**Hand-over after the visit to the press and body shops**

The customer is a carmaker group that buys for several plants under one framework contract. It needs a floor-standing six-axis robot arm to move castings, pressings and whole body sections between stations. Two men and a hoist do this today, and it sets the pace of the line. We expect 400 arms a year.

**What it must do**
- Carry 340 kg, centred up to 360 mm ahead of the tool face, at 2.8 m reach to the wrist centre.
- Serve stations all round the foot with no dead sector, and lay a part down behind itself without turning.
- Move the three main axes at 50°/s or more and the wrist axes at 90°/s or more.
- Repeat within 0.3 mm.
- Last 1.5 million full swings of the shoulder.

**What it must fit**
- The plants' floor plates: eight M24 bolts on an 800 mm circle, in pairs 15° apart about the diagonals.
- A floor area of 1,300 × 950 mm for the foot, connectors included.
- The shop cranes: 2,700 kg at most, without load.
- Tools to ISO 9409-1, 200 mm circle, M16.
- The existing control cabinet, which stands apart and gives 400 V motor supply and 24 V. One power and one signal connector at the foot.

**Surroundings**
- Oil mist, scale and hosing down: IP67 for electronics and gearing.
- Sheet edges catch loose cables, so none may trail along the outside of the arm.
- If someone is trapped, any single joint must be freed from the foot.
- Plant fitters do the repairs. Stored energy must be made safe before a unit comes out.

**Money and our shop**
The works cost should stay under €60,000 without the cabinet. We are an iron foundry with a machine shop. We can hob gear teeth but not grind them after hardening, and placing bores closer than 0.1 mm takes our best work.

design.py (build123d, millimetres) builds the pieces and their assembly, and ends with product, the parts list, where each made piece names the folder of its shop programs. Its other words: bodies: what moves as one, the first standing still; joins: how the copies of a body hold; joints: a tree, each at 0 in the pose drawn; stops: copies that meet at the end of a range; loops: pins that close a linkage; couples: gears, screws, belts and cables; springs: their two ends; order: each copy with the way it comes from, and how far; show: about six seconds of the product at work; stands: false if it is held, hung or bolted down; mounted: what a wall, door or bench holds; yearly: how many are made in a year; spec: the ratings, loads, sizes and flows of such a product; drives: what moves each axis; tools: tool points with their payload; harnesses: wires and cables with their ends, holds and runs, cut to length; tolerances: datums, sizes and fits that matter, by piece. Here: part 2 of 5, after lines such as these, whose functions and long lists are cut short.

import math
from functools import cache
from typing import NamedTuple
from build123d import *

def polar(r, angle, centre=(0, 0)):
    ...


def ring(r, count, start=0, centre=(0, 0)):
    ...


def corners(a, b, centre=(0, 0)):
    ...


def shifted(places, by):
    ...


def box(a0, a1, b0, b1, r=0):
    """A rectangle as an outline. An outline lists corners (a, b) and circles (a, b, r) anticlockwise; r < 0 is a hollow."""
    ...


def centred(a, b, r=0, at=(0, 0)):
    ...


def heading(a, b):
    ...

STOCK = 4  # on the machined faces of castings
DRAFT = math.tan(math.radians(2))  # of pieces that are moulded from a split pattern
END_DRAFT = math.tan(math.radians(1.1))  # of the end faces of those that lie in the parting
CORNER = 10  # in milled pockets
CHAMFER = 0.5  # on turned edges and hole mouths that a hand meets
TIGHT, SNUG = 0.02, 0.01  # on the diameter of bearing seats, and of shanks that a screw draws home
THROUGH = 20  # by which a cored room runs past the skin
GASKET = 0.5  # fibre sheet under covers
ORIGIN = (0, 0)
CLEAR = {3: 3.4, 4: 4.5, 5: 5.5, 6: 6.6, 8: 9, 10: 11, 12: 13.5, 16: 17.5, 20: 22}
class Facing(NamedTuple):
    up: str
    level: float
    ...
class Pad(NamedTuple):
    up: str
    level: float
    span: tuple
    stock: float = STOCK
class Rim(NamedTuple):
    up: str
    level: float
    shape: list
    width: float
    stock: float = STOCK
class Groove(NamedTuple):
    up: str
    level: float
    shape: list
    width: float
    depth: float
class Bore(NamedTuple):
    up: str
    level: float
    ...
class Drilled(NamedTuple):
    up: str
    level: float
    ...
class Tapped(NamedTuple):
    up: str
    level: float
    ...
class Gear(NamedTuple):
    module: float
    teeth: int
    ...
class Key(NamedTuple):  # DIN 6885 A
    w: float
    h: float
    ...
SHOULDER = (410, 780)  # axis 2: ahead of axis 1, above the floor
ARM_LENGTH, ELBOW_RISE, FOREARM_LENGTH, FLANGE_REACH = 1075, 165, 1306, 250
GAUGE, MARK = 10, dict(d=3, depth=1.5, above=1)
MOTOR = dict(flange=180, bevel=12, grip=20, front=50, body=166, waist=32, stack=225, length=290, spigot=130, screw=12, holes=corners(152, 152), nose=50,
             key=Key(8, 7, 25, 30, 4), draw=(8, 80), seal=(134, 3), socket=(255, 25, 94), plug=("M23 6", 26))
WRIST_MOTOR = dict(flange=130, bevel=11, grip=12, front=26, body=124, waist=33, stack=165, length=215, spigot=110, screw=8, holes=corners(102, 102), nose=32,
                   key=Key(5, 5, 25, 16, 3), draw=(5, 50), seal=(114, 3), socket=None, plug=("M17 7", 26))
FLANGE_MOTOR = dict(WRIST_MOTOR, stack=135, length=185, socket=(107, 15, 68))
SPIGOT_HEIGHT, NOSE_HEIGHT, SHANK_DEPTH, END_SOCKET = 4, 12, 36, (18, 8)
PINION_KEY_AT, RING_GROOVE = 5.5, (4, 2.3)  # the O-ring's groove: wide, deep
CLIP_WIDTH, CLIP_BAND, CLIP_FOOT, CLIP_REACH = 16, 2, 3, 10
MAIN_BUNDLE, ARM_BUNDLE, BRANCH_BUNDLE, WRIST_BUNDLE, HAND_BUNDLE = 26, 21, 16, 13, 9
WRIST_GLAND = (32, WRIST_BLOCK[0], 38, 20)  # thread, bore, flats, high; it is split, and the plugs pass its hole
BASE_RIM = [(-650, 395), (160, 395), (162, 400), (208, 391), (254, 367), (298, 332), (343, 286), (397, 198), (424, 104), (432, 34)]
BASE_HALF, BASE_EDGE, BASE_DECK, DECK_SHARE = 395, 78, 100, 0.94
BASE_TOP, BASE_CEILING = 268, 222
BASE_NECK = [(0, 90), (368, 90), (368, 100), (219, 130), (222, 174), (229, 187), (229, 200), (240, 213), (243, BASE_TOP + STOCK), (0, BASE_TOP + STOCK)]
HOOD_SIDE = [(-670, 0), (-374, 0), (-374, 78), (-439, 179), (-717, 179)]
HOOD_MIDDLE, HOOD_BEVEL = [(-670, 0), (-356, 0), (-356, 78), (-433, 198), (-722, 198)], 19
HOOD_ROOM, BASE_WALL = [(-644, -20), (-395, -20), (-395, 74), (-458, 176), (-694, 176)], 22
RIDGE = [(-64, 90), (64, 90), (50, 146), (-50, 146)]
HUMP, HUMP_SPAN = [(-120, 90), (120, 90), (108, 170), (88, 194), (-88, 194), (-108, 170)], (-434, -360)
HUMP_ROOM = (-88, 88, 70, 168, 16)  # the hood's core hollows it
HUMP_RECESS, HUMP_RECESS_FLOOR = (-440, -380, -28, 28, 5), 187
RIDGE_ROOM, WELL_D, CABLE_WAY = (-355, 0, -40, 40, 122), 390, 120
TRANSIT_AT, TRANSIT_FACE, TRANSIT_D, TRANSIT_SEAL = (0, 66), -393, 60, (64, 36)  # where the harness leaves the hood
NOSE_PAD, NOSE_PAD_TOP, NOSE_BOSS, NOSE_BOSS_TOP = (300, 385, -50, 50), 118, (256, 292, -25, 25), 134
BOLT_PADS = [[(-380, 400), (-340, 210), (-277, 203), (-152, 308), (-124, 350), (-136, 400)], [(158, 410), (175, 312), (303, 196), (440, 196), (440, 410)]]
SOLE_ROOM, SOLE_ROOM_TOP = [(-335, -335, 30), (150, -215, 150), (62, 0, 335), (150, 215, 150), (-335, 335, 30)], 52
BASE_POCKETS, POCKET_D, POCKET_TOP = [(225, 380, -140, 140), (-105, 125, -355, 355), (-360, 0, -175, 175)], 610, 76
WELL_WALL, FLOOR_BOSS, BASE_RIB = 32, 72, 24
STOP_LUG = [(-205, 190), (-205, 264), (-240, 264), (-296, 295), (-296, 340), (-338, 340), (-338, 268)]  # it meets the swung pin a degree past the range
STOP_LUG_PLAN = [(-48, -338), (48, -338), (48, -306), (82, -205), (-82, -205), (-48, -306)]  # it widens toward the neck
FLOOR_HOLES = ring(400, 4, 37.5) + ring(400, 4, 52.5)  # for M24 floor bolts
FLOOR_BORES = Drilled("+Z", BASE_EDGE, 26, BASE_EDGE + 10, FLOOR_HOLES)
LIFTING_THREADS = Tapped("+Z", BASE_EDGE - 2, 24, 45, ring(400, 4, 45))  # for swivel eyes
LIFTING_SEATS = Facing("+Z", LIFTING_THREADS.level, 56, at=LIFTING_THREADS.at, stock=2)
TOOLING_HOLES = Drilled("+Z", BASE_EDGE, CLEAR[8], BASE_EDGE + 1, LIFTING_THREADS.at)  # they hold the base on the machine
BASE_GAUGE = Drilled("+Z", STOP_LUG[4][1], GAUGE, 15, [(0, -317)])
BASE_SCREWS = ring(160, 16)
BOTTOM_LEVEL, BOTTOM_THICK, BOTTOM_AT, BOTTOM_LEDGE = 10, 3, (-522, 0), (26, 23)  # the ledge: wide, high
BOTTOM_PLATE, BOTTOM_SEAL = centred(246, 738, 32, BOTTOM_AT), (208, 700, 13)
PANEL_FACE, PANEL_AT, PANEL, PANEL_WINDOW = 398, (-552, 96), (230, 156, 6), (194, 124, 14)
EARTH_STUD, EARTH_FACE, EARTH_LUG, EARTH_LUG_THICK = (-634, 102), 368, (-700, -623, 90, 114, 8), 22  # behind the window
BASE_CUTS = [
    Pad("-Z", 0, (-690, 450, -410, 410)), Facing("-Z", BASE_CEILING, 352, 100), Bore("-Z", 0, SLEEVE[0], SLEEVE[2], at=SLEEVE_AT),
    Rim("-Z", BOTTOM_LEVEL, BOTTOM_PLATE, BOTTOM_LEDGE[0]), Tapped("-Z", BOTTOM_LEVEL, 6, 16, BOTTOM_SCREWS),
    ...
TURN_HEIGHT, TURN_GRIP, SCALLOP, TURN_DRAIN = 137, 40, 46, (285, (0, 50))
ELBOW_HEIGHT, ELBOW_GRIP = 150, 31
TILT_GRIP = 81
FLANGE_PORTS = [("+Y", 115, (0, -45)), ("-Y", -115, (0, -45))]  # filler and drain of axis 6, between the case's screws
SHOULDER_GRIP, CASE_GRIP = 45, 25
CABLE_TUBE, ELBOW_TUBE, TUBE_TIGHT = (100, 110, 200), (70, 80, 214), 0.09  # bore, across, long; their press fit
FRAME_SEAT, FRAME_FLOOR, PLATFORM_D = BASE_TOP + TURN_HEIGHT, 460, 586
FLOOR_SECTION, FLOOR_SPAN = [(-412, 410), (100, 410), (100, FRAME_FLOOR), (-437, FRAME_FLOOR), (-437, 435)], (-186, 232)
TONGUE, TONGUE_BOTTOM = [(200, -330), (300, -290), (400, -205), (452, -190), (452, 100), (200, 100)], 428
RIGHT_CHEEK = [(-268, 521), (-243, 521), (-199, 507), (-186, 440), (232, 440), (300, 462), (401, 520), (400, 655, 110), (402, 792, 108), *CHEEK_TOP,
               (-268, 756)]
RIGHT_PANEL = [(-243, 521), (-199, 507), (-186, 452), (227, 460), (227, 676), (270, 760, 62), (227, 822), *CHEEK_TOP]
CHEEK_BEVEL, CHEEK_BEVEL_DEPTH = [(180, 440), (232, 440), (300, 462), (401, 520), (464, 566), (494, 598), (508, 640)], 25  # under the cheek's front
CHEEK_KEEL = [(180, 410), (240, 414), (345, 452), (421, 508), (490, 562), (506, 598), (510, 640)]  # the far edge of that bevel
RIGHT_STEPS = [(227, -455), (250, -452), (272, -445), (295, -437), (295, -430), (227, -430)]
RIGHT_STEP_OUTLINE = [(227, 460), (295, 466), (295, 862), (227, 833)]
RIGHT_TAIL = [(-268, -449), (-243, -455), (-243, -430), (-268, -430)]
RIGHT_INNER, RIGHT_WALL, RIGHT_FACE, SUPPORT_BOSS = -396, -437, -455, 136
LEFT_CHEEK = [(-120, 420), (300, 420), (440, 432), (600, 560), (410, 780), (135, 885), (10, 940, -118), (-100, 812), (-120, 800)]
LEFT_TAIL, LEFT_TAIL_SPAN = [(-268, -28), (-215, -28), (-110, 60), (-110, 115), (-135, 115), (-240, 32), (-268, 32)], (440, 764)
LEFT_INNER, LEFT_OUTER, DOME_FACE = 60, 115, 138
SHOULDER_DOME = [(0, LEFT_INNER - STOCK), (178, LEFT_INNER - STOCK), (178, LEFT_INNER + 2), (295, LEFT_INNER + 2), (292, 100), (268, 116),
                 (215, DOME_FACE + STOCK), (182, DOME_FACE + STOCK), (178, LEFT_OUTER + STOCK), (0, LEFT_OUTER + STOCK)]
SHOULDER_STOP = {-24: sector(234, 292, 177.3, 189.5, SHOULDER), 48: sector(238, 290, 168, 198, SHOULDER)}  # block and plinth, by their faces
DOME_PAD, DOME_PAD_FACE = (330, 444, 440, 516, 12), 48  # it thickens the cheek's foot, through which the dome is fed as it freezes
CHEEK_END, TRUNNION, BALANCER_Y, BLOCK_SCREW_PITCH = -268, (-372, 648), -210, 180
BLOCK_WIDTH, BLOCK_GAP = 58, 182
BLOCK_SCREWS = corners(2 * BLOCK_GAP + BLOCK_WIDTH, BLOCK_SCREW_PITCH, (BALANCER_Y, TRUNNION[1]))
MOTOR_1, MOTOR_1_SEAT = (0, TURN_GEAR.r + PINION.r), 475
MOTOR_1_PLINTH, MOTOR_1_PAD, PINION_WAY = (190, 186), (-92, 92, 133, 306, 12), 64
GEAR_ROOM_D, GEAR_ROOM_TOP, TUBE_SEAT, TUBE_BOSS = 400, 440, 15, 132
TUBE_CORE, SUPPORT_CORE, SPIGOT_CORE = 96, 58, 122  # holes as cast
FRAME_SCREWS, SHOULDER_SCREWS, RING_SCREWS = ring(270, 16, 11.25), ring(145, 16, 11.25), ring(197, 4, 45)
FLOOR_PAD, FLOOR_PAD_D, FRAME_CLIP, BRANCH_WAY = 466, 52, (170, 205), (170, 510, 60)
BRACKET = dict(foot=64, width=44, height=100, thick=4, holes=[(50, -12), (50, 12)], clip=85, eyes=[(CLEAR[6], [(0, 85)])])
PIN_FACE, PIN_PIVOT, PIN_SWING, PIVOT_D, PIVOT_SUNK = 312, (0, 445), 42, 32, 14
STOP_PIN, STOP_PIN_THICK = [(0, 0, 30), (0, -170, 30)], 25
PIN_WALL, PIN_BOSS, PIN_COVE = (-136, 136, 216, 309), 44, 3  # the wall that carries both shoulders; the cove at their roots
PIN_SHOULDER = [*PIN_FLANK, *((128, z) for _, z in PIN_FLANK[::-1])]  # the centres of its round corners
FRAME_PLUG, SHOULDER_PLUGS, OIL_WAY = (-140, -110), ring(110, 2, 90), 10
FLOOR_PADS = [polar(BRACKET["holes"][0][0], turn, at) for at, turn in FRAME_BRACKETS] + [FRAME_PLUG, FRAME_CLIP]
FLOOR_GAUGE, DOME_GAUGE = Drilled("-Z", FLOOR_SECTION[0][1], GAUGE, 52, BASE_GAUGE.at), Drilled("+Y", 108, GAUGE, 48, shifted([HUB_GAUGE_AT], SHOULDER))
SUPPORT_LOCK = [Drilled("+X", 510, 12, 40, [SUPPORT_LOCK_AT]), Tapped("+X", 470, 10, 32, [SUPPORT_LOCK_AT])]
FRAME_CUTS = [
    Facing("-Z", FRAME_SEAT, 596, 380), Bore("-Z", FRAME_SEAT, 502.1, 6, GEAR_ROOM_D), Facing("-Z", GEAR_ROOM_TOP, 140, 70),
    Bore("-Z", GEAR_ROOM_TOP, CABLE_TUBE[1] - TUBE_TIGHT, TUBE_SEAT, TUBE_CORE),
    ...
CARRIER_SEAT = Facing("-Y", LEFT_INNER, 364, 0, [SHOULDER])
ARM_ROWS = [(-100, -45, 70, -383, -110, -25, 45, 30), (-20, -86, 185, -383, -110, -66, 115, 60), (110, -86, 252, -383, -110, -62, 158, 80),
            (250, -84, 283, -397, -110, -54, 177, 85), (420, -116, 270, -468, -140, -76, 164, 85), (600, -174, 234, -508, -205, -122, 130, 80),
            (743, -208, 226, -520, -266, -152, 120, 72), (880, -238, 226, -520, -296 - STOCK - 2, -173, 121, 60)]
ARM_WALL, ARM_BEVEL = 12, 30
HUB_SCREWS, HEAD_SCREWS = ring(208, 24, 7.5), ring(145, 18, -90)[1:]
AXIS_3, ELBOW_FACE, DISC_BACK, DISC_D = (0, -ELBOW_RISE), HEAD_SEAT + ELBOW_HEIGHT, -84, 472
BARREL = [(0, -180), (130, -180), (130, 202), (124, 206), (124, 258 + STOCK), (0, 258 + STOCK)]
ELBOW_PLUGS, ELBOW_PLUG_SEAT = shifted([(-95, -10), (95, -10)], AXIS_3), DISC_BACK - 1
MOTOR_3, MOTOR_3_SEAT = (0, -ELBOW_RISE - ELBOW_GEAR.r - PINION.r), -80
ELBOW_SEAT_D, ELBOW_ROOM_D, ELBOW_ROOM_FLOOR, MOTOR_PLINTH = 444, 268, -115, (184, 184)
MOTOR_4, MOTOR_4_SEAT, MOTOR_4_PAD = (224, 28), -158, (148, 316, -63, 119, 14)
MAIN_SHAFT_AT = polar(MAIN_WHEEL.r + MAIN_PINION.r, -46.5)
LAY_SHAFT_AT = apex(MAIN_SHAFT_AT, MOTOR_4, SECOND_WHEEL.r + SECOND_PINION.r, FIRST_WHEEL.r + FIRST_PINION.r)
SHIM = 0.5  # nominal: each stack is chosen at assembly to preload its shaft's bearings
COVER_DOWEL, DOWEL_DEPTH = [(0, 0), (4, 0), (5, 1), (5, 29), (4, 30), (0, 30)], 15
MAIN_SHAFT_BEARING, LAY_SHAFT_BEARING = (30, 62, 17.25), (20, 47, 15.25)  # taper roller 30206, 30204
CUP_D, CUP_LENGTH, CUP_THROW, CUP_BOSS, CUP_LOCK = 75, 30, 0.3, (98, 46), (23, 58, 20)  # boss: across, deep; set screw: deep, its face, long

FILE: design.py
CUP_TURN = heading(ORIGIN, MAIN_SHAFT_AT) + 90
CUP_AT = polar(-CUP_THROW, CUP_TURN, MAIN_SHAFT_AT)
ECCENTRIC_CUP = [(0, -CUP_LENGTH), (36.5, -CUP_LENGTH), (37.49, 1 - CUP_LENGTH), (37.49, 0), (0, 0)]
CUP_CUTS = [Bore("+Z", 0, MAIN_SHAFT_BEARING[1] - TIGHT, MAIN_SHAFT_BEARING[2], at=[(CUP_THROW, 0)]),
            Bore("+Z", -MAIN_SHAFT_BEARING[2], 54, 2, at=[(CUP_THROW, 0)], lead=0), Drilled("-Z", -CUP_LENGTH, 4, 12, ring(6, 2))]
REAR_BEARING, FRONT_BEARING = (140, 190, 32), (160, 220, 38)  # taper roller 32928, 32932
REAR_BEARING_AT, FRONT_BEARING_AT, NOSE_FACE = -152, 195, 258
TUBE_SEAL, ELBOW_SEAL, FRONT_SEAL = (110, 130, 12), (80, 100, 10), (190, 220, 15)
LOCK_NUT, NUT_SLOT, TAB_WASHER = (130, 165, 21), (12, 5), (130.4, 149, 2)  # KM26 and MB26
TAB_SLOT, TAB_SLOT_AT = Key(14, 2, 40, 135, 7.5), -284.5
WHEEL_SPACER = [(70.1, 0), (75, 0), (75, 38), (70.1, 38)]
PRELOAD_SHIM = (140.2, 160, 2)  # the nut clamps gear, spacer and rear cone hard on this stack, which sets the preload
GEAR_CASE = [(0, 0, 168), (*MAIN_SHAFT_AT, 122), (*LAY_SHAFT_AT, 104), (*MOTOR_4, 104)]
GEAR_FACE, GEAR_FLOOR, GEAR_FRONT, GEAR_WALL = -262, -186, -172, 20
# The case's wall thickens toward its floor, which feeds it as it freezes, except round the second gear
GEAR_ROOT, GEAR_ROOT_HEIGHT = [(y, z, r - 12 * ((y, z) != MAIN_SHAFT_AT)) for y, z, r in GEAR_CASE], 32
GEAR_COVER_BACK, GEAR_COVER_FLOOR, COLLAR_FACE, COLLAR_D = -288, -278, -314, 208
GEAR_SCREW_SEAT, GEAR_PLUG_SEAT, GEAR_PLUG_BOSS = GEAR_COVER_BACK + 13, GEAR_COVER_BACK - 6, 34
NUT_ROOM_D, NUT_ROOM_FLOOR, TAIL_WAY = 182, -299, 114
COVER_BOSSES = [(CUP_AT, CUP_BOSS[0], CUP_BOSS[1] + 2), (LAY_SHAFT_AT, 70, 24)]  # across and deep
ELBOW_WAY, ELBOW_BRACKET_AT, BRACKET_PAD = 66, (222, ARM_BUNDLE / 2 + CLIP_BAND - ELBOW_RISE), (186, 250, -150, -40, 10)
ELBOW_BRACKET_SCREWS = [(ELBOW_BRACKET_AT[0] + b, ELBOW_BRACKET_AT[1] + a) for a, b in BRACKET["holes"]]
COUPLINGS = {("motor", 5): (-17, 24), ("motor", 6): (17, 24), ("resolver", 5): (-14, 54), ("resolver", 6): (14, 54)}  # where the wrist's harness parts
PLUG_BRACKET = dict(foot=36, width=70, height=70, thick=3, holes=[(24, -14), (24, 14)],
                    eyes=[(d, [at for (end, _), at in COUPLINGS.items() if end == kind]) for kind, d in (("motor", 21.2), ("resolver", 15.2))])
PLUG_BRACKET_AT, PLUG_PAD, PLUG_PAD_FACE = (-178, 0), (-216, -180, -28, 28, 6), 333
PLUG_BRACKET_SCREWS = [(PLUG_BRACKET_AT[0] - a, PLUG_BRACKET_AT[1] + b) for a, b in PLUG_BRACKET["holes"]]
COVER_CLIP, COVER_CLIP_BOSS = (215, 20), 30
ELBOW_SCREWS = ring(207, 24, 7.5)
GLAND_SCREWS, REAR_CAP_SCREWS, GEAR_PLUGS = ring(72, 6, 10), ring(93, 3, 100), [(215, 68), (188, -165)]
REAR_CAP = [(0, GEAR_COVER_BACK - 0.5), (121, GEAR_COVER_BACK - 0.5), (119, -358), (76, -392), (0, -392)]
REAR_CAP_ROOM, REAR_CAP_POST = [(0, -270), (115.6, -270), (113, -355), (74, -385), (0, -385)], 10
REAR_CAP_NOTCH = [(GEAR_FACE, 0, 12), (-342, 0, 12)]  # the cap only guards the harness, which leaves here; the gland plate seals the forearm

# ---- Forearm and extender, along z from axis 3
FOREARM_END, EXTENDER_LENGTH, JOINT_FLANGE, JOINT_D, JOINT_PILOT = 645, 250, 23, 228, 164
FOREARM_TURNED = [(53.5, -312), (55, -309), (55, -296), (63.5, -296), (65, -294.5), (65, -278), (63.4, -278), (63.4, -274), (65, -274), (65, -271),
                  (67.5, -271), (67.5, -221), (69, -221), (70.01, -219), (70.01, -150), (75, -150), (75, 188), (79, 192), (80.01, 194), (80.01, 233),
                  (93, 233), (95, 238), (95, 262)]
FOREARM_TUBE = [(101, 262), (88, 401), (88, 526), (86, 600), (86, FOREARM_END - JOINT_FLANGE)]
FOREARM_FLANGE = [(JOINT_D / 2 - CHAMFER, FOREARM_END - JOINT_FLANGE), (JOINT_D / 2, FOREARM_END - JOINT_FLANGE + CHAMFER),
                  (JOINT_D / 2, FOREARM_END - CHAMFER), (JOINT_D / 2 - CHAMFER, FOREARM_END)]
FOREARM_ROOM = [(0, -330), (44, -330), (44, -220), (52, -150), (58, 190), (70, 300), (70, 660), (0, 660)]
FOREARM_STRIP, FOREARM_STRIP_WIDTH, FOREARM_STRIP_TURN = [(99, 264), (102, 266), (90.5, 401), (90.5, 526), (86, 529)], 36, -20
STRIP_FOOT = (70, 64)  # radius and width: its flanks slope to leave the sand
NOSE_MARK, FOREARM_MARK = Drilled("+Z", BARREL[3][0], at=[(252, 0)], **MARK), Drilled("+Y", 100.4, at=[(0, 268)], **MARK)
JOINT_SCREWS = ring(100, 16, 11.25)
EXTENDER_D, EXTENDER_BORE = 168, 140
EXTENDER_PAD = [(65, -THROUGH), (65, 38), (EXTENDER_BORE / 2, 62)]  # the bore narrows at each end, so that the flanges feed the ribs
EXTENDER_RIB, RIB_WIDTH, RIB_COUNT = [(80, 30), (92, 50), (92, 200), (80, 220)], 10, 8
RIB_FLANK = 48  # so that the ribs between parting and crown leave the sand
EXTENDER_END = [(JOINT_PILOT / 2 - CHAMFER, -SPIGOT_HEIGHT), (JOINT_PILOT / 2, CHAMFER - SPIGOT_HEIGHT), (JOINT_PILOT / 2, 0), (JOINT_D / 2 - CHAMFER, 0),
                (JOINT_D / 2, CHAMFER), (JOINT_D / 2, JOINT_FLANGE - CHAMFER), (JOINT_D / 2 - CHAMFER, JOINT_FLANGE), (EXTENDER_D / 2, JOINT_FLANGE)]
EXTENDER_CUTS = [Drilled("-Z", 0, CLEAR[12], JOINT_FLANGE + 1, JOINT_SCREWS), Drilled("+Z", EXTENDER_LENGTH, CLEAR[12], JOINT_FLANGE + 1, JOINT_SCREWS)]
FOREARM_CUTS = [Drilled("+Z", FOREARM_END, CLEAR[12], JOINT_FLANGE + 1, JOINT_SCREWS), Bore("+Z", FOREARM_END, JOINT_PILOT + 0.06, 5, EXTENDER_BORE)]

# ---- Wrist fork, from axis 5
FORK_ROOT = FOREARM_END + EXTENDER_LENGTH - FOREARM_LENGTH
FORK_NECK = [(0, FORK_ROOT - STOCK), (114, FORK_ROOT - STOCK), (114, -392), (110, -388), (121, -327), (0, -327)]
FORK_BODY = [(-408, 100, 60), (-375, 126, 98), (-310, 128, 120), (-200, 128, 124), (-183, 128, 121)]  # x, half width, half height
FORK_RIBS = {124: (-386, -318, -22, 22, 4), 130: (-216, -192, -126, 126, 4)}  # on the neck and across the body, by their half heights
RIGHT_FORK = [(-288, 26, 120), (-288, -26, 120), (0, 0, 122), (84, 0, 94)]
RIGHT_FORK_SPAN, RIGHT_FORK_FLOOR, RIGHT_FORK_TAPER = (-125, -185), -150, 10
LEFT_FORK = [(-276, 0, 126), (-215, -245, -122), (0, 0, 190), (-215, 245, -122)]
LEFT_FORK_SPAN, LEFT_FORK_FLOOR, FORK_RIM = (124, 205), 197, 18
DRUM_ROOM = [(0, 110), (116, 110), (116, 132), (131, 132), (131, 155 + STOCK), (168, 155 + STOCK), (168, 220), (0, 220)]
MOTOR_ROOM = (-368, -192, -90, 90, 26)
SPANDRELS, SPANDREL_CORE = [(-174, -88), (-174, 88)], (36, 58)  # the corners between drum and motor are cored out, so wide and deep
TILT_SEAT, DRUM_SEAT, MOTOR_5_SEAT = 110, 155, 165
TILT_WHEEL, IDLER, TILT_PINION = Gear(2, 104, 0, 20), Gear(2, 73, -3, 23), Gear(2, 26, -67, -44)
GEAR_LEVEL = 210
IDLER_AT = (-TILT_WHEEL.r - IDLER.r, 0)
MOTOR_5 = (IDLER_AT[0] - IDLER.r - TILT_PINION.r, 0)
IDLER_BEARING, STUB_BEARING = (25, 52, 20.6), (100, 150, 24)  # 3205, 6020
STUB_SEAL, STUB_BEARING_SUNK = (110, 150, 13), 14
IDLER_PIN = [(0, 24.6), (15, 24.6), (16, 23.6), (16, 20.6), (12.505, 20.6), (12.505, 0), (7.99, 0), (7.99, -9), (7.3, -10), (0, -10)]
IDLER_PIN_CUTS = [Drilled("+Z", IDLER_PIN[0][1], 14, 9, flat=True), Drilled("+Z", IDLER_PIN[0][1] - 9, CLEAR[8], 27)]
CIRCLIP, CIRCLIP_GAP, CIRCLIP_SLOT, IDLER_HUB = (45.6, 55, 2), 7.6, 2.15, (33, -7)  # DIN 472 52 x 2
STUB_FACE, STUB_FLANGE, STUB_BOSS, STUB_CORE, IDLER_BOSS, FORK_CLIP_BOSS, FORK_CROWN = -120, 10, 166, 104, 32, 24, 8
STUB = [(42, -68), (49, -68), (50.007, -67), (50.007, -43.5), (54, -43.5), (55, -41.5), (55, -28), (55.96, -27), (55.96, 0), (80, 0), (80, STUB_FLANGE),
        (46, STUB_FLANGE), (42, 6)]
STUB_SCREWS, DRUM_SCREWS, TILT_SCREWS = ring(68, 6, 30), ring(149, 16, 11.25), ring(84, 12, 15)
DRUM_SCREWS = [p for p in DRUM_SCREWS if math.dist(p, IDLER_AT) > 45]
TILT_GEAR_CUTS = [Drilled("+Z", TILT_WHEEL.z1, 20, TILT_WHEEL.z1 + 1, TILT_SCREWS)]  # the carrier's screws and their driver pass the wheel
STUB_CUTS = [Drilled("+Z", STUB_FLANGE, CLEAR[8], STUB_FLANGE + 1, STUB_SCREWS)]
DAMPER = [(5.5, 0), (18, 0), (18, 38), (16, 40), (8.5, 40), (8.5, 10), (5.5, 10)]  # its screw's head lies 20 under its face
FORK_DAMPERS, FORK_DAMPER_SEAT, FORK_CLIP = [(0, -104), (0, 104)], -187, (-165, 75)
GLAND_PLATE, GLAND_RECESS = (162, 4), 12
GLAND_THREAD = Tapped("+Z", GLAND_PLATE[1], WRIST_GLAND[0], 8, fine=1.5)
COVER_LIP, COVER_GRIP, COVER_SEAT = 8, 6.5, 11  # the lip as cast, and under the spot faces of its screws; these across
RIGHT_CROWN = [(-410, -194, -196), (-385, -195, -208), (-345, -197, -220), (-293, -199, -227), (-120, -210, -227),
               (185, -214, -222)]  # x, y at the edge and in the middle
RIGHT_DISC, RIGHT_DISC_FACE, RIGHT_LEDGE, COVER_WALL = 180, -233, 14, 6
LEFT_CROWN, LEFT_CROWN_ROOM = [(213, 15), (238, 17), (245, 26)], [(195, 22), (238, 24)]  # y, inset

# ---- Tilt housing and tool flange, from axis 5
FLANGE_THICK, TILT_FACE, MOTOR_6_SEAT = 30, 125, 107
TILT_SKIN = [(-113, 108, 24), (-88, 176, 40), (60, 190, 42), (100, 190, 42)]  # x, across, bevel
TILT_STOCK = 5.5  # the housing is parted through axes 5 and 6; its faces, sides and ribs fall away from there
TILT_COLLAR = [(0, 60), (87, 60), (120, 97), (120, TILT_FACE + 2 * STOCK), (0, TILT_FACE + 2 * STOCK)]
TILT_LEFT = [(0, 40), (86, 40), (112, 84), (112, TILT_SEAT + 2 * STOCK), (0, TILT_SEAT + 2 * STOCK)]
TILT_RIGHT = [(0, -44), (82, -44), (92, -60), (88, STUB_FACE - 2 * STOCK), (0, STUB_FACE - 2 * STOCK)]
TILT_RIB, TILT_RIB_WIDTH = [(-82, -87), (-40, -104), (98, -108), (98, 108), (-40, 104), (-82, 87)], 34
TILT_ROOM, TILT_ROOM_END, TILT_CABLE_WAY = (-71, 71, -71, 71, 24), -86, 136
HAND_SCREWS, FLANGE_SCREWS = ring(107, 12, 15), ring(76, 12, 15)
TILT_CUTS = [
    Facing("+X", TILT_FACE, 250, 130, stock=TILT_STOCK), Bore("+X", TILT_FACE, 190.06, 19, 140), Tapped("+X", TILT_FACE, 10, 18, HAND_SCREWS),
    Facing("+Y", TILT_SEAT, 230, stock=TILT_COLLAR[2][0] - TILT_SEAT), Bore("+Y", TILT_SEAT, 90.05, 6), Tapped("+Y", TILT_SEAT, 12, 23, TILT_SCREWS),
    Facing("-Y", STUB_FACE, 186, 120, stock=TILT_STOCK),
    Bore("-Y", STUB_FACE, STUB_BEARING[1] - TIGHT, STUB_BEARING_SUNK + STUB_BEARING[2], TILT_CABLE_WAY)]
FORK_MARK, FLANGE_MARK = Drilled("+Z", 97.7, at=[(0, -130)], **MARK), Drilled("+Y", 125, at=[(0, 15)], **MARK)
TILT_MARKS = [Drilled("+Z", 88.6, at=[(0, -115)], **MARK), Drilled("+Z", TILT_COLLAR[2][0], at=[(120, 0)], **MARK)]
# ISO 9409-1-200-12-M16: pilot 125 H7, twelve threads and a dowel hole on a circle of 200
TOOL_FLANGE = [(0, 6), (40.03, 6), (40.03, 1), (41, 0), (116, 0), (118, 2), (118, 10), (124, 10), (125, 11), (125, 28), (123, FLANGE_THICK),
               (63.5, FLANGE_THICK), (62.5, 29), (62.5, 20), (0, 20)]
TOOL_FLANGE_CUTS = [Drilled("+Z", FLANGE_THICK, 17.5, 11, FLANGE_SCREWS, True, lead=CHAMFER), Drilled("+Z", FLANGE_THICK - 11, CLEAR[10], 20, FLANGE_SCREWS),
                    Tapped("+Z", FLANGE_THICK, 16, 35, ring(100, 12, 15), lead=CHAMFER), Bore("+Z", FLANGE_THICK, 12, 14, at=[(0, 100)], lead=CHAMFER)]

# ---- Holes and O-ring grooves that the reducers come with
RING_CORD = 3
FACE_RINGS = {"Turn": ("+Z", TURN_HEIGHT, 506), "Shoulder": ("-Z", 0, 245), "Elbow": ("+Z", ELBOW_HEIGHT, 390), "Drum": ("-Z", DRUM_SEAT - TILT_SEAT, 276),
              "Tilt": ("-Z", 0, 194), "Hand": ("-Z", -95, 194)}  # face and bore; the tilt ring lies outside its screws, whose holes are open to the oil
GROOVES = {name: Facing(up, level + RING_GROOVE[1] * (1 if up == "-Z" else -1), bore - 1 + 2 * RING_GROOVE[0], bore - 1, stock=RING_GROOVE[1])
           for name, (up, level, bore) in FACE_RINGS.items()}


def oil_port(up, level, at, depth):
    """The seat and the thread of a plug in a round case, and the way from it to the oil."""
    return [Facing(up, level, 28, at=[at], stock=5), Tapped(up, level, 20, 17, [at], 1.5), Drilled(up, level, OIL_WAY, depth, [at])]


CARRIER_HOLES = {1: [Tapped("-Z", 0, 20, 30, BASE_SCREWS)],
                 2: [Tapped("-Z", 0, 20, 30, SHOULDER_SCREWS), Drilled("-Z", 0, OIL_WAY, 148, SHOULDER_PLUGS), GROOVES["Shoulder"]],
                 3: [Tapped("-Z", 0, 16, 27, HEAD_SCREWS)],
                 5: [Drilled("+Z", 95, 20, 95 - TILT_GRIP, TILT_SCREWS, True), Drilled("+Z", TILT_GRIP, CLEAR[12], TILT_GRIP + 1, TILT_SCREWS),
                     GROOVES["Tilt"]],
                 6: [Tapped("+Z", 0, 10, 24, FLANGE_SCREWS)]}
CASE_HOLES = {1: [Drilled("-Z", 0, SCALLOP, TURN_HEIGHT - TURN_GRIP, ring(276, 16, 11.25), True),
                  Drilled("+Z", TURN_HEIGHT, CLEAR[20], TURN_GRIP + 1, FRAME_SCREWS), *oil_port("+Y", *TURN_DRAIN, 58), GROOVES["Turn"]],
              2: [Drilled("+Z", 80, CLEAR[16], SHOULDER_GRIP + 1, HUB_SCREWS)],
              3: [Drilled("-Z", 105, 20, 45 - ELBOW_GRIP, ELBOW_SCREWS, True), Drilled("+Z", ELBOW_HEIGHT, CLEAR[12], ELBOW_GRIP + 1, ELBOW_SCREWS),
                  GROOVES["Elbow"]],
              5: [Drilled("+Z", 70, CLEAR[10], CASE_GRIP + 1, DRUM_SCREWS), GROOVES["Drum"]],
              6: [Drilled("+Z", 0, 18, 95 - CASE_GRIP, HAND_SCREWS, True), Drilled("-Z", -95, CLEAR[10], CASE_GRIP + 1, HAND_SCREWS),
                  Tapped("-Z", -113, 8, 16, FLANGE_MOTOR["holes"]), *[cut for port in FLANGE_PORTS for cut in oil_port(*port, 26)], GROOVES["Hand"]]}


# ---- Sketches and features
def spot(up, level, at=(0, 0)):
    place = list(at[:2])
    place.insert("XYZ".index(up[-1]), level)
    return Vector(*place)


def way(up):
    return spot(up, -1 if up[0] == "-" else 1)


def on(up, level, at=(0, 0), turn=0):
    """The work plane that looks along up."""
    return Plane(spot(up, level, at), x_dir=spot(up, 0, polar(1, turn)), z_dir=way(up))


def strokes(shape, inset=0):
    """An outline as lines (start, end) and arcs (start, middle, end)."""
    rounds = [(p[0], p[1], p[2] - inset if len(p) > 2 and p[2] else 0) for p in shape]
    pairs = list(zip(rounds, rounds[1:] + rounds[:1]))
    normals = [heading(a, b) - math.degrees(math.acos((a[2] - b[2]) / math.dist(a[:2], b[:2]))) for a, b in pairs]
    out = []
    for (a, b), first, last in zip(pairs, normals, normals[1:] + normals[:1]):
        out.append((polar(a[2], first, a), polar(b[2], first, b)))
        if b[2]:
            swept = (last - first) % 360 if b[2] > 0 else -((first - last) % 360)
            out.append(tuple(polar(b[2], first + swept * k / 2, b) for k in range(3)))
    return [s for s in out if math.dist(s[0], s[-1]) > 1e-6]


def sketch(axis, level, shape, inset=0):
    edges = [(Edge.make_line if len(s) == 2 else Edge.make_three_point_arc)(*(spot(axis, level, p) for p in s)) for s in strokes(shape, inset)]
    return Face(Wire(edges))


def along(shape, inset, count):
    """Evenly spaced places round an outline."""
    rim = sketch("Z", 0, shape, inset).outer_wire()
    return [(round(p.X, 1), round(p.Y, 1)) for p in (rim.position_at(k / count) for k in range(count))]


def prism(axis, first, last, shape, inset=0, mode=Mode.ADD):
    extrude(sketch(axis, first, shape, inset), abs(last - first), dir=spot(axis, last - first).normalized(), mode=mode)


def discs(axis, first, last, d, at=((0, 0),), mode=Mode.ADD):
    extrude([Face(Wire.make_circle(d / 2, on(axis, first, p))) for p in at], abs(last - first), dir=spot(axis, last - first).normalized(), mode=mode)


def turned(axis, profile, at=(0, 0), mode=Mode.ADD):
    """Revolves a profile of (r, place along the axis)."""
    section = Face(Wire.make_polygon([spot(axis, h, polar(r, 217, at)) for r, h in profile]))
    revolve(section, Axis(spot(axis, 0, at), way(axis)), mode=mode)


def drafted(axis, first, last, shape, inset=0, mode=Mode.ADD):
    """A rounded outline that narrows from first to last."""
    loft([sketch(axis, first, shape, inset), sketch(axis, last, shape, inset + DRAFT * abs(last - first))], ruled=True, mode=mode)


def bosses(axis, first, last, d, at=((0, 0),), mode=Mode.ADD):
    for place in at:
        turned(axis, [(0, first), (d / 2 + DRAFT * abs(last - first), first), (d / 2, last), (0, last)], place, mode)


def draft_ends(axis, first, last, pull, reach=300):
    """What is there so far ends at first and last in the parting, and falls away from these both ways along the pull."""
    fall = END_DRAFT * reach
    outline = [(first, 0), (first + fall, -reach), (last - fall, -reach), (last, 0), (last - fall, reach), (first + fall, reach)]
    section = Face(Wire.make_polygon([spot(axis, a) + spot(pull, h) for a, h in outline]))
    extrude(section, 2 * reach, both=True, mode=Mode.INTERSECT)


def make_rib(profile, crest, flank):
    """A rib on the +x side of a tube. Its crest is turned to a profile of (r, z), and its flanks slope by an angle."""
    top, foot = max(r for r, _ in profile), min(r for r, _ in profile)
    half = crest / 2 + (top - foot) * math.tan(math.radians(flank))
    with BuildPart() as rib:
        turned("Z", profile)
        prism("Z", profile[0][1], profile[-1][1], [(foot, -half), (top, -crest / 2), (top + crest, 0), (top, crest / 2), (foot, half)], mode=Mode.INTERSECT)
    return rib.part


def sleeve(bore, outside, length, start=0):
    return [(bore / 2, start), (outside / 2, start), (outside / 2, start + length), (bore / 2, start + length)]


def hole_mouth(cut, top=0):
    return [(0, top), *([(cut.d / 2 + cut.lead, top)] if cut.lead else []), (cut.d / 2, top - cut.lead)]


def hollows(cut):
    """The solids that a machined feature takes away."""
    if isinstance(cut, Pad):
        return [Solid.extrude(sketch(cut.up, cut.level, box(*cut.span, CORNER)), way(cut.up) * (cut.stock + 1))]
    if isinstance(cut, Rim):
        outer, inner = (sketch(cut.up, cut.level, cut.shape, inset).outer_wire() for inset in (-2, cut.width + 2))
        return [Solid.extrude(Face(outer, [inner]), way(cut.up) * (cut.stock + 1))]
    if isinstance(cut, Groove):
        outer, inner = (sketch(cut.up, cut.level, cut.shape, side * cut.width / 2).outer_wire() for side in (-1, 1))
        return [Solid.extrude(Face(outer, [inner]), way(cut.up) * -cut.depth)]
    r = cut.d / 2
    if isinstance(cut, Facing):
        profile = sleeve(cut.inner, cut.d, cut.stock + 1)
    elif isinstance(cut, Bore):
        profile = [*hole_mouth(cut), (r, -cut.depth), (0, -cut.depth)]
    elif isinstance(cut, Drilled):
        profile = [*hole_mouth(cut, cut.above), (r, -cut.depth), (0, -cut.depth - (0 if cut.flat else drill_point(cut.d)))]
    else:
        pilot = cut.pilot
        profile = [*hole_mouth(cut), (r, -cut.depth), (pilot.d / 2, -cut.depth), (pilot.d / 2, -pilot.depth), (0, -pilot.depth - drill_point(pilot.d))]
    solid = Solid.revolve(Face(Wire.make_polygon([(a, 0, h) for a, h in profile])), 360, Axis.Z)
    return [on(cut.up, cut.level, p, 23).location * solid for p in cut.at]


def drill_point(d):
    return d / 2 * math.tan(math.radians(20)) if d <= 25 else 0


def machine(cuts):
    for cut in cuts:
        add(hollows(cut), mode=Mode.SUBTRACT, clean=False)


def gear_face(gear):
    """Involute teeth of 20 degrees, the first on +x."""
    base, root = gear.r * math.cos(math.radians(20)), gear.root
    thick = gear.module * (math.pi / 2 + 2 * gear.shift * math.tan(math.radians(20))) - gear.thinned

    def half(r):
        lean, pitch_lean = math.acos(min(base / r, 1)), math.radians(20)
        return math.degrees(thick / (2 * gear.r) + math.tan(pitch_lean) - pitch_lean - math.tan(lean) + lean)

    blend = (0.3 - min(gear.shift, 0) / 4) * gear.module
    low = max(base, root + blend)
    foot = half(low) + math.degrees(1.1 * blend / root)
    radii, step, edges = [low + (gear.tip - low) * f for f in (0, 0.15, 0.4, 0.7, 1)], 360 / gear.teeth, []
    for k in range(gear.teeth):
        for side in (-1, 1):
            flank = [polar(r, k * step + side * half(r)) for r in radii]
            edges += [Edge.make_three_point_arc(*flank[:3]),
                      Edge.make_three_point_arc(*flank[2:])] if gear.teeth < 40 else [Edge.make_three_point_arc(*flank[::2])]
            edges.append(Edge.make_three_point_arc(polar(root, k * step + side * foot),
                polar(0.7 * root + 0.3 * low, k * step + side * (0.3 * foot + 0.7 * half(low))), flank[0]))
        edges.append(Edge.make_line(polar(gear.tip, k * step - half(gear.tip)), polar(gear.tip, k * step + half(gear.tip))))
        edges.append(Edge.make_line(polar(root, k * step + foot), polar(root, (k + 1) * step - foot)))
    return Pos(0, 0, gear.z0) * Face(Wire(edges))


def tooth_gaps(gear):
    rim = Wire.make_circle(gear.tip + 1, Plane.XY.offset(gear.z0))
    extrude(Face(rim, [gear_face(gear).outer_wire()]), gear.z1 - gear.z0, dir=(0, 0, 1), mode=Mode.SUBTRACT)


def key_outline(key, middle=0):
    return [(0, middle + s * (key.length - key.w) / 2, key.w / 2) for s in (-1, 1)]


def keyseat(key, middle):
    pocket = Solid.extrude(sketch("X", key.shaft / 2 - key.sunk, key_outline(key, middle)), (key.sunk + 1, 0, 0))
    with PolarLocations(0, key.count):
        add(pocket, mode=Mode.SUBTRACT)


def keyway(key, first, last):
    slot = Solid.extrude(sketch("Z", first, box(0, key.reach, -key.w / 2, key.w / 2)), (0, 0, last - first))
    with PolarLocations(0, key.count):
        add(slot, mode=Mode.SUBTRACT)


def middle(gear):
    return (gear.z0 + gear.z1) / 2


def shaft_seats(up, floor, inward, shim=0):
    """The seat of an eccentric cup, and that of the lay shaft's bearing with a relief under its inner ring."""
    _, d, width = LAY_SHAFT_BEARING
    return [Bore(up, floor, CUP_D, CUP_LENGTH + shim, at=[CUP_AT]), Bore(up, floor, d - TIGHT, width + shim, at=[LAY_SHAFT_AT]),
            Bore(up, floor + inward * (width + shim), 40, 1, at=[LAY_SHAFT_AT], lead=0)]


def cup_access(up, floor, outward):
    """Seat and thread of the plug behind a cup, and the thread of its set screw."""
    face = floor + outward * CUP_BOSS[1]
    return [Facing(up, face, 36, at=[CUP_AT], stock=2), Tapped(up, face, 20, 19, [CUP_AT], 1.5),
            Tapped("-Z", CUP_AT[1] - CUP_LOCK[1], 8, CUP_LOCK[2] + 4, [(floor + outward * CUP_LOCK[0], CUP_AT[0])])]


def lock_boss(floor, outward):
    drafted("X", floor, floor + outward * (CUP_LOCK[0] + 11), box(CUP_AT[0] - 12, CUP_AT[0] + 12, CUP_AT[1] - CUP_LOCK[1], CUP_AT[1], 4))


# ---- Features that follow the rims of covers
GEAR_SCREWS, GEAR_DOWELS = along(GEAR_CASE, GEAR_WALL / 2, 12), along(GEAR_CASE, GEAR_WALL / 2, 24)[3::12]
RIGHT_SCREWS, LEFT_SCREWS = along(RIGHT_FORK, 7, 14), along(LEFT_FORK, 8, 14)
GEAR_GASKET = GEAR_CASE, GEAR_WALL, [(CLEAR[8], GEAR_SCREWS), (10.2, GEAR_DOWELS)]
LEFT_GASKET, RIGHT_GASKET = (LEFT_FORK, FORK_RIM, [(CLEAR[6], LEFT_SCREWS)]), (RIGHT_FORK, FORK_RIM, [(CLEAR[6], RIGHT_SCREWS)])
GLAND_GASKET_HOLES = [(CLEAR[5], GLAND_SCREWS), (CABLE_WAY, [ORIGIN])]
(*FRONT_CUP_PLUG, FRONT_CUP_LOCK), (*REAR_CUP_PLUG, REAR_CUP_LOCK) = cup_access("+X", GEAR_FLOOR, 1), cup_access("-X", GEAR_COVER_FLOOR, -1)
ELBOW_CUTS = [
    Rim("-X", GEAR_FACE, GEAR_CASE, GEAR_WALL), Tapped("-X", GEAR_FACE, 8, 16, GEAR_SCREWS), Bore("-X", GEAR_FACE, 10, DOWEL_DEPTH, at=GEAR_DOWELS, lead=0.5),
    Bore("-X", GEAR_FLOOR, REAR_BEARING[1] - TIGHT, REAR_BEARING_AT - GEAR_FLOOR, 176),
    *shaft_seats("-X", GEAR_FLOOR, 1), *FRONT_CUP_PLUG, FRONT_CUP_LOCK,
    Facing("+X", NOSE_FACE, 256, 190), Bore("+X", NOSE_FACE, FRONT_BEARING[1] - TIGHT, NOSE_FACE - FRONT_BEARING_AT, 200),
    Pad("+X", MOTOR_4_SEAT, (176, 260, -160, -50)), Tapped("+X", MOTOR_4_SEAT, 6, 16, ELBOW_BRACKET_SCREWS),
    Pad("+X", MOTOR_4_SEAT, (147, 332, -74, 131), 8), Bore("+X", MOTOR_4_SEAT, 130.05, 4.5, 60, [MOTOR_4], 0.5),
    Tapped("+X", MOTOR_4_SEAT, 12, 18, shifted(MOTOR["holes"], MOTOR_4)),
    Pad("+Y", PLUG_PAD_FACE, (-224, -172, -36, 36)), Tapped("+Y", PLUG_PAD_FACE, 6, 16, PLUG_BRACKET_SCREWS),
    Facing("-Y", ELBOW_FACE, 448, 250, [AXIS_3]), Bore("-Y", ELBOW_FACE, 384.1, 6, ELBOW_ROOM_D, [AXIS_3]),
    Bore("-Y", ELBOW_ROOM_FLOOR, ELBOW_TUBE[1] - TUBE_TIGHT, TUBE_SEAT, ELBOW_WAY, [AXIS_3]),
    Tapped("-Y", ELBOW_FACE, 12, 23, shifted(ELBOW_SCREWS, AXIS_3)),
    Pad("+Y", MOTOR_3_SEAT, (-104, 104, -420, -212)), Bore("+Y", MOTOR_3_SEAT, 130.05, 6, PINION_WAY, [MOTOR_3]),
    Tapped("+Y", MOTOR_3_SEAT, 12, 18, shifted(MOTOR["holes"], MOTOR_3)),
    Facing("+Y", ELBOW_PLUG_SEAT, 30, at=ELBOW_PLUGS, stock=2), Tapped("+Y", ELBOW_PLUG_SEAT, 20, 28, ELBOW_PLUGS, 1.5)]
GEAR_COVER_CUTS = [
    Rim("+X", GEAR_FACE - GASKET, GEAR_CASE, GEAR_WALL), Bore("+X", NUT_ROOM_FLOOR, TUBE_SEAL[1], TUBE_SEAL[2], TAIL_WAY), *REAR_CUP_PLUG, REAR_CUP_LOCK,
    *shaft_seats("+X", GEAR_COVER_FLOOR, -1, SHIM), Bore("+X", GEAR_FACE - GASKET, 10.04, DOWEL_DEPTH + 2, at=GEAR_DOWELS, lead=0.5),
    Facing("-X", COLLAR_FACE, 220, 100), Tapped("-X", COLLAR_FACE, 5, 10, GLAND_SCREWS), Tapped("-X", COLLAR_FACE, 6, 11, REAR_CAP_SCREWS),
    Facing("-X", COLLAR_FACE, 36, at=[COVER_CLIP]), Tapped("-X", COLLAR_FACE, 6, 16, [COVER_CLIP]),
    Drilled("-X", GEAR_COVER_BACK, 14.5, 13, GEAR_SCREWS, True, lead=CHAMFER), Drilled("-X", GEAR_SCREW_SEAT, CLEAR[8], 14, GEAR_SCREWS),
    Facing("-X", GEAR_PLUG_SEAT, 40, at=GEAR_PLUGS), Tapped("-X", GEAR_PLUG_SEAT, 20, 19, GEAR_PLUGS, 1.5)]
REAR_CAP_CUTS = [
    Facing("+X", COLLAR_FACE, 30, at=REAR_CAP_SCREWS), Drilled("-X", -392, 11, 70, REAR_CAP_SCREWS, True),
    Drilled("-X", COLLAR_FACE - 8, CLEAR[6], 9, REAR_CAP_SCREWS)]
FORK_CUTS = [
    Facing("-X", FORK_ROOT, 240, 100), Bore("-X", FORK_ROOT, JOINT_PILOT + 0.06, GLAND_RECESS, CABLE_WAY), Tapped("-X", FORK_ROOT, 12, 20, JOINT_SCREWS),
    Tapped("-X", FORK_ROOT + GLAND_RECESS, 5, 10, GLAND_SCREWS),
    Rim("+Y", LEFT_FORK_SPAN[1] - GASKET, LEFT_FORK, FORK_RIM), Tapped("+Y", LEFT_FORK_SPAN[1] - GASKET, 6, 12, LEFT_SCREWS),
    Facing("+Y", DRUM_SEAT, 325, 250), Bore("+Y", DRUM_SEAT, 270.06, 23, 262),
    Tapped("+Y", DRUM_SEAT, 10, 18, DRUM_SCREWS), Facing("+Y", GEAR_LEVEL, 40, at=[IDLER_AT]), Bore("+Y", GEAR_LEVEL, 16, 11, at=[IDLER_AT], lead=0.5),
    Tapped("+Y", GEAR_LEVEL - 11, 8, 17, [IDLER_AT]),
    Rim("-Y", RIGHT_FORK_SPAN[1] + GASKET, RIGHT_FORK, FORK_RIM), Tapped("-Y", RIGHT_FORK_SPAN[1] + GASKET, 6, 12, RIGHT_SCREWS),
    Facing("-Y", RIGHT_FORK_FLOOR, 172, 90), Bore("-Y", RIGHT_FORK_FLOOR, 112, 26, STUB_CORE),
    Tapped("-Y", RIGHT_FORK_FLOOR, 8, 18, STUB_SCREWS), Facing("-Y", RIGHT_FORK_FLOOR, 30, at=[FORK_CLIP]), Tapped("-Y", RIGHT_FORK_FLOOR, 6, 16, [FORK_CLIP]),
    Pad("-Y", MOTOR_5_SEAT, (MOTOR_5[0] - 70, MOTOR_5[0] + 66, -70, 70)), Bore("-Y", MOTOR_5_SEAT, 110.05, 5, PINION_WAY, [MOTOR_5], 0.5),
    Tapped("-Y", MOTOR_5_SEAT, 8, 16, shifted(WRIST_MOTOR["holes"], MOTOR_5)),
    Facing("+X", FORK_DAMPER_SEAT, 44, at=FORK_DAMPERS), Tapped("+X", FORK_DAMPER_SEAT, 10, 19, FORK_DAMPERS)]
RIGHT_COVER_CUTS = [Rim("+Y", RIGHT_FORK_SPAN[1], RIGHT_FORK, 22), Drilled("+Y", RIGHT_FORK_SPAN[1], CLEAR[6], COVER_LIP + 1, RIGHT_SCREWS),
                    Drilled("-Y", RIGHT_FORK_SPAN[1] - COVER_LIP, COVER_SEAT, COVER_LIP - COVER_GRIP, RIGHT_SCREWS, True)]
LEFT_PLUGS, PLUG_SEAT, PLUG_BOSS = [(0, -130), (-90, 90)], 243, (32, 12)

LEFT_COVER_CUTS = [Rim("-Y", LEFT_FORK_SPAN[1], LEFT_FORK, 24), Drilled("-Y", LEFT_FORK_SPAN[1], CLEAR[6], COVER_LIP + 1, LEFT_SCREWS),
                   Drilled("+Y", LEFT_FORK_SPAN[1] + COVER_LIP, COVER_SEAT, COVER_LIP - COVER_GRIP, LEFT_SCREWS, True),
                   Facing("+Y", PLUG_SEAT, 28, at=LEFT_PLUGS, stock=2), Tapped("+Y", PLUG_SEAT, 20, 17, LEFT_PLUGS, 1.5)]


# ---- Castings: a skin, less a room, then machined
def finished(skin, room, cuts):
    with BuildPart() as piece:
        add(skin)
        add(room, mode=Mode.SUBTRACT)
        machine(cuts)
    return piece.part


def base_skin():
    rim = [(x, -y) for x, y in BASE_RIM] + BASE_RIM[::-1]
    with BuildPart() as lug:
        prism("X", -BASE_HALF, BASE_HALF, STOP_LUG)
        prism("Z", 0, FRAME_SEAT, STOP_LUG_PLAN, mode=Mode.INTERSECT)
    with BuildPart() as skin:
        prism("Z", -STOCK, BASE_EDGE, rim)
        loft([sketch("Z", BASE_EDGE, rim), sketch("Z", BASE_DECK, [(x * DECK_SHARE, y * DECK_SHARE) for x, y in rim])], ruled=True)
        turned("Z", BASE_NECK)
        for pad in BOLT_PADS:
            for side in (-1, 1):
                prism("Z", BASE_EDGE, BASE_CEILING, [(x, side * y) for x, y in pad], mode=Mode.SUBTRACT)
        inner = BASE_HALF - HOOD_BEVEL
        loft([sketch("Y", y, shape) for y, shape in ((-BASE_HALF, HOOD_SIDE), (-inner, HOOD_MIDDLE), (inner, HOOD_MIDDLE), (BASE_HALF, HOOD_SIDE))], ruled=True)
        prism("X", HUMP_SPAN[0], 0, RIDGE)
        prism("X", *HUMP_SPAN, HUMP)
        prism("Z", HUMP_RECESS_FLOOR, BASE_CEILING, box(*HUMP_RECESS), mode=Mode.SUBTRACT)
        prism("Z", BASE_EDGE, NOSE_BOSS_TOP, box(*NOSE_BOSS, 8))
        prism("Z", BASE_EDGE, NOSE_PAD_TOP, box(*NOSE_PAD, 8))
        add(lug.part)
        prism("Y", inner, PANEL_FACE + STOCK, corners(PANEL[0], PANEL[1], PANEL_AT))
    return skin.part


def base_room():
    with BuildPart() as room:
        prism("Z", -THROUGH, SOLE_ROOM_TOP, SOLE_ROOM)
        discs("Z", 0, POCKET_TOP, POCKET_D)
        for pocket in BASE_POCKETS:
            prism("Z", 0, POCKET_TOP, box(*pocket, 30))
        discs("Z", -STOCK, BASE_DECK, WELL_D + 2 * WELL_WALL, mode=Mode.SUBTRACT)
        prism("Z", -STOCK, BASE_DECK, box(HUMP_SPAN[0], 0, RIDGE[0][0], RIDGE[1][0]), mode=Mode.SUBTRACT)
        for at in FLOOR_HOLES:
            prism("Z", -STOCK, BASE_DECK, [(0, 0, BASE_RIB / 2), (*at, BASE_RIB / 2)], mode=Mode.SUBTRACT)
        discs("Z", -STOCK, BASE_DECK, FLOOR_BOSS, FLOOR_HOLES, Mode.SUBTRACT)
        discs("Z", -STOCK, BASE_DECK, FLOOR_BOSS, LIFTING_THREADS.at, Mode.SUBTRACT)
        prism("Y", BASE_WALL - BASE_HALF, BASE_HALF - BASE_WALL, HOOD_ROOM)
        prism("X", BOTTOM_AT[0], HOOD_ROOM[1][0], box(*HUMP_ROOM))
        prism("Y", 0, PANEL_FACE + THROUGH, centred(*PANEL_WINDOW, PANEL_AT))
        prism("Y", EARTH_FACE - EARTH_LUG_THICK, EARTH_FACE - 2, box(*EARTH_LUG), mode=Mode.SUBTRACT)
        discs("Y", EARTH_FACE - 2, EARTH_FACE + 2, 20, [EARTH_STUD], Mode.SUBTRACT)
        prism("Z", -THROUGH, RIDGE_ROOM[4], box(*RIDGE_ROOM[:4]))
        discs("Z", -THROUGH, BASE_CEILING - STOCK, WELL_D)
        discs("Z", 0, BASE_TOP + THROUGH, CABLE_WAY)
        prism("Z", BOTTOM_LEVEL - STOCK, BOTTOM_LEVEL + BOTTOM_LEDGE[1], box(HOOD_SIDE[0][0], HOOD_SIDE[1][0], -BASE_HALF, BASE_HALF), mode=Mode.SUBTRACT)
        prism("Z", 0, BASE_EDGE / 2, BOTTOM_PLATE, BOTTOM_LEDGE[0])
        discs("X", HUMP_SPAN[0], RIDGE_ROOM[0], TRANSIT_D, [TRANSIT_AT])
    return room.part


def make_base():
    return finished(base_skin(), base_room(), BASE_CUTS + [FLOOR_BORES, TOOLING_HOLES, LIFTING_SEATS, LIFTING_THREADS, BASE_GAUGE])


def frame_skin():
    with BuildPart() as steps:
        prism("Z", FRAME_FLOOR, SHOULDER[1] + SUPPORT_BOSS, RIGHT_STEPS)
        prism("Y", RIGHT_FACE, RIGHT_INNER, RIGHT_STEP_OUTLINE, mode=Mode.INTERSECT)
    with BuildPart() as skin:
        discs("Z", FRAME_SEAT - STOCK, FRAME_FLOOR, PLATFORM_D)
        prism("X", *FLOOR_SPAN, FLOOR_SECTION)
        prism("Z", TONGUE_BOTTOM, FRAME_FLOOR, TONGUE)
        prism("Y", RIGHT_INNER, RIGHT_WALL, RIGHT_CHEEK)
        prism("Y", RIGHT_WALL, RIGHT_FACE, RIGHT_PANEL)
        add(steps.part)
        bevel = (RIGHT_WALL + 1, CHEEK_BEVEL), (RIGHT_WALL + CHEEK_BEVEL_DEPTH, CHEEK_KEEL), (RIGHT_INNER, CHEEK_KEEL)
        loft([sketch("Y", y, [*edge, (edge[0][0], edge[-1][1])]) for y, edge in bevel], ruled=True)
        prism("Z", RIGHT_CHEEK[0][1], RIGHT_CHEEK[-1][1], RIGHT_TAIL)
        discs("Y", RIGHT_WALL, RIGHT_FACE - STOCK, SUPPORT_BOSS, [SHOULDER])
        prism("Y", LEFT_INNER + 2, LEFT_OUTER - 10, LEFT_CHEEK)
        prism("Z", *LEFT_TAIL_SPAN, LEFT_TAIL)
        turned("Y", SHOULDER_DOME, SHOULDER)
        loft([sketch("Y", DOME_PAD_FACE, box(*DOME_PAD)), sketch("Y", LEFT_INNER + STOCK, box(*DOME_PAD), -6)], ruled=True)
        for face, outline in SHOULDER_STOP.items():
            prism("Y", LEFT_OUTER - THROUGH, face, outline)
        for y, _ in BLOCK_SCREWS[:2]:
            prism("X", CHEEK_END + 1, CHEEK_END - STOCK, corners(BLOCK_WIDTH - 10, BLOCK_SCREW_PITCH + 28, (y, TRUNNION[1])))
        prism("Z", FRAME_SEAT + 5, MOTOR_1_SEAT - 1, corners(*MOTOR_1_PLINTH, MOTOR_1))
        prism("Z", FRAME_FLOOR, MOTOR_1_SEAT + STOCK, box(*MOTOR_1_PAD))
        discs("Y", MOTOR_1[1], PIN_FACE + STOCK, PIN_BOSS, [PIN_PIVOT])
        prism("Z", FRAME_SEAT + 5, MOTOR_1_SEAT - 1, box(*PIN_WALL))
        for side in (-1, 1):
            shoulder = [(side * x, z, PIN_COVE) for x, z in PIN_SHOULDER[::side]]
            levels = (PIN_WALL[3], -PIN_COVE), (PIN_FACE, 0), (PIN_FACE + STOP_PIN_THICK + 2, 0)
            loft([sketch("Y", y, shoulder, inset) for y, inset in levels], ruled=True)
        discs("Z", FRAME_FLOOR - 5, FLOOR_PAD + STOCK, FLOOR_PAD_D, FLOOR_PADS)
        discs("Y", RIGHT_INNER, RIGHT_FACE - THROUGH, SUPPORT_CORE, [SHOULDER], Mode.SUBTRACT)
        discs("Y", 0, DOME_FACE, SPIGOT_CORE, [SHOULDER], Mode.SUBTRACT)
        discs("Y", LEFT_INNER, LEFT_OUTER, BRANCH_WAY[2], [BRANCH_WAY], Mode.SUBTRACT)
    return skin.part


def frame_room():
    with BuildPart() as room:
        discs("Z", FRAME_SEAT - THROUGH, GEAR_ROOM_TOP, GEAR_ROOM_D)
        discs("Z", GEAR_ROOM_TOP - STOCK, GEAR_ROOM_TOP, TUBE_BOSS, mode=Mode.SUBTRACT)
        discs("Z", FRAME_SEAT, FRAME_FLOOR + THROUGH, TUBE_CORE)
        discs("Z", FRAME_SEAT - THROUGH, MOTOR_1_SEAT + THROUGH, PINION_WAY, [MOTOR_1])
    return room.part


def make_frame():
    return finished(frame_skin(), frame_room(), FRAME_CUTS + [CARRIER_SEAT, FLOOR_GAUGE, DOME_GAUGE, *SUPPORT_LOCK])


def arm_section(row, wall=0):
    """The lower arm is eight-sided, with wide bevels on its outer side."""
    z, rear, front, outer, inner, face_rear, face_front, bevel = row
    k = wall * math.tan(math.radians(22.5))
    return [(face_rear + k, outer + wall), (face_front - k, outer + wall), (front - wall, outer + bevel + k), (front - wall, inner - ARM_BEVEL - k),
            (front - ARM_BEVEL - k, inner - wall), (rear + ARM_BEVEL + k, inner - wall), (rear + wall, inner - ARM_BEVEL - k),
            (rear + wall, outer + bevel * 0.6 + k)]


def arm_lofts(wall=0, foot_walls=()):
    levels = [ARM_ROWS[0][0] + wall, *(row[0] for row in ARM_ROWS[1:-1]), ARM_ROWS[-1][0] - wall]
    foot = [(z, rear + behind - wall, front - ahead + wall, *rest) for (z, rear, front, *rest), (behind, ahead) in zip(ARM_ROWS, foot_walls)]
    sections = [sketch("Z", z, arm_section(row, wall)) for z, row in zip(levels, foot + ARM_ROWS[len(foot):])]
    loft(sections[:4], ruled=True)
    loft(sections[3:7])
    loft(sections[6:], ruled=True)
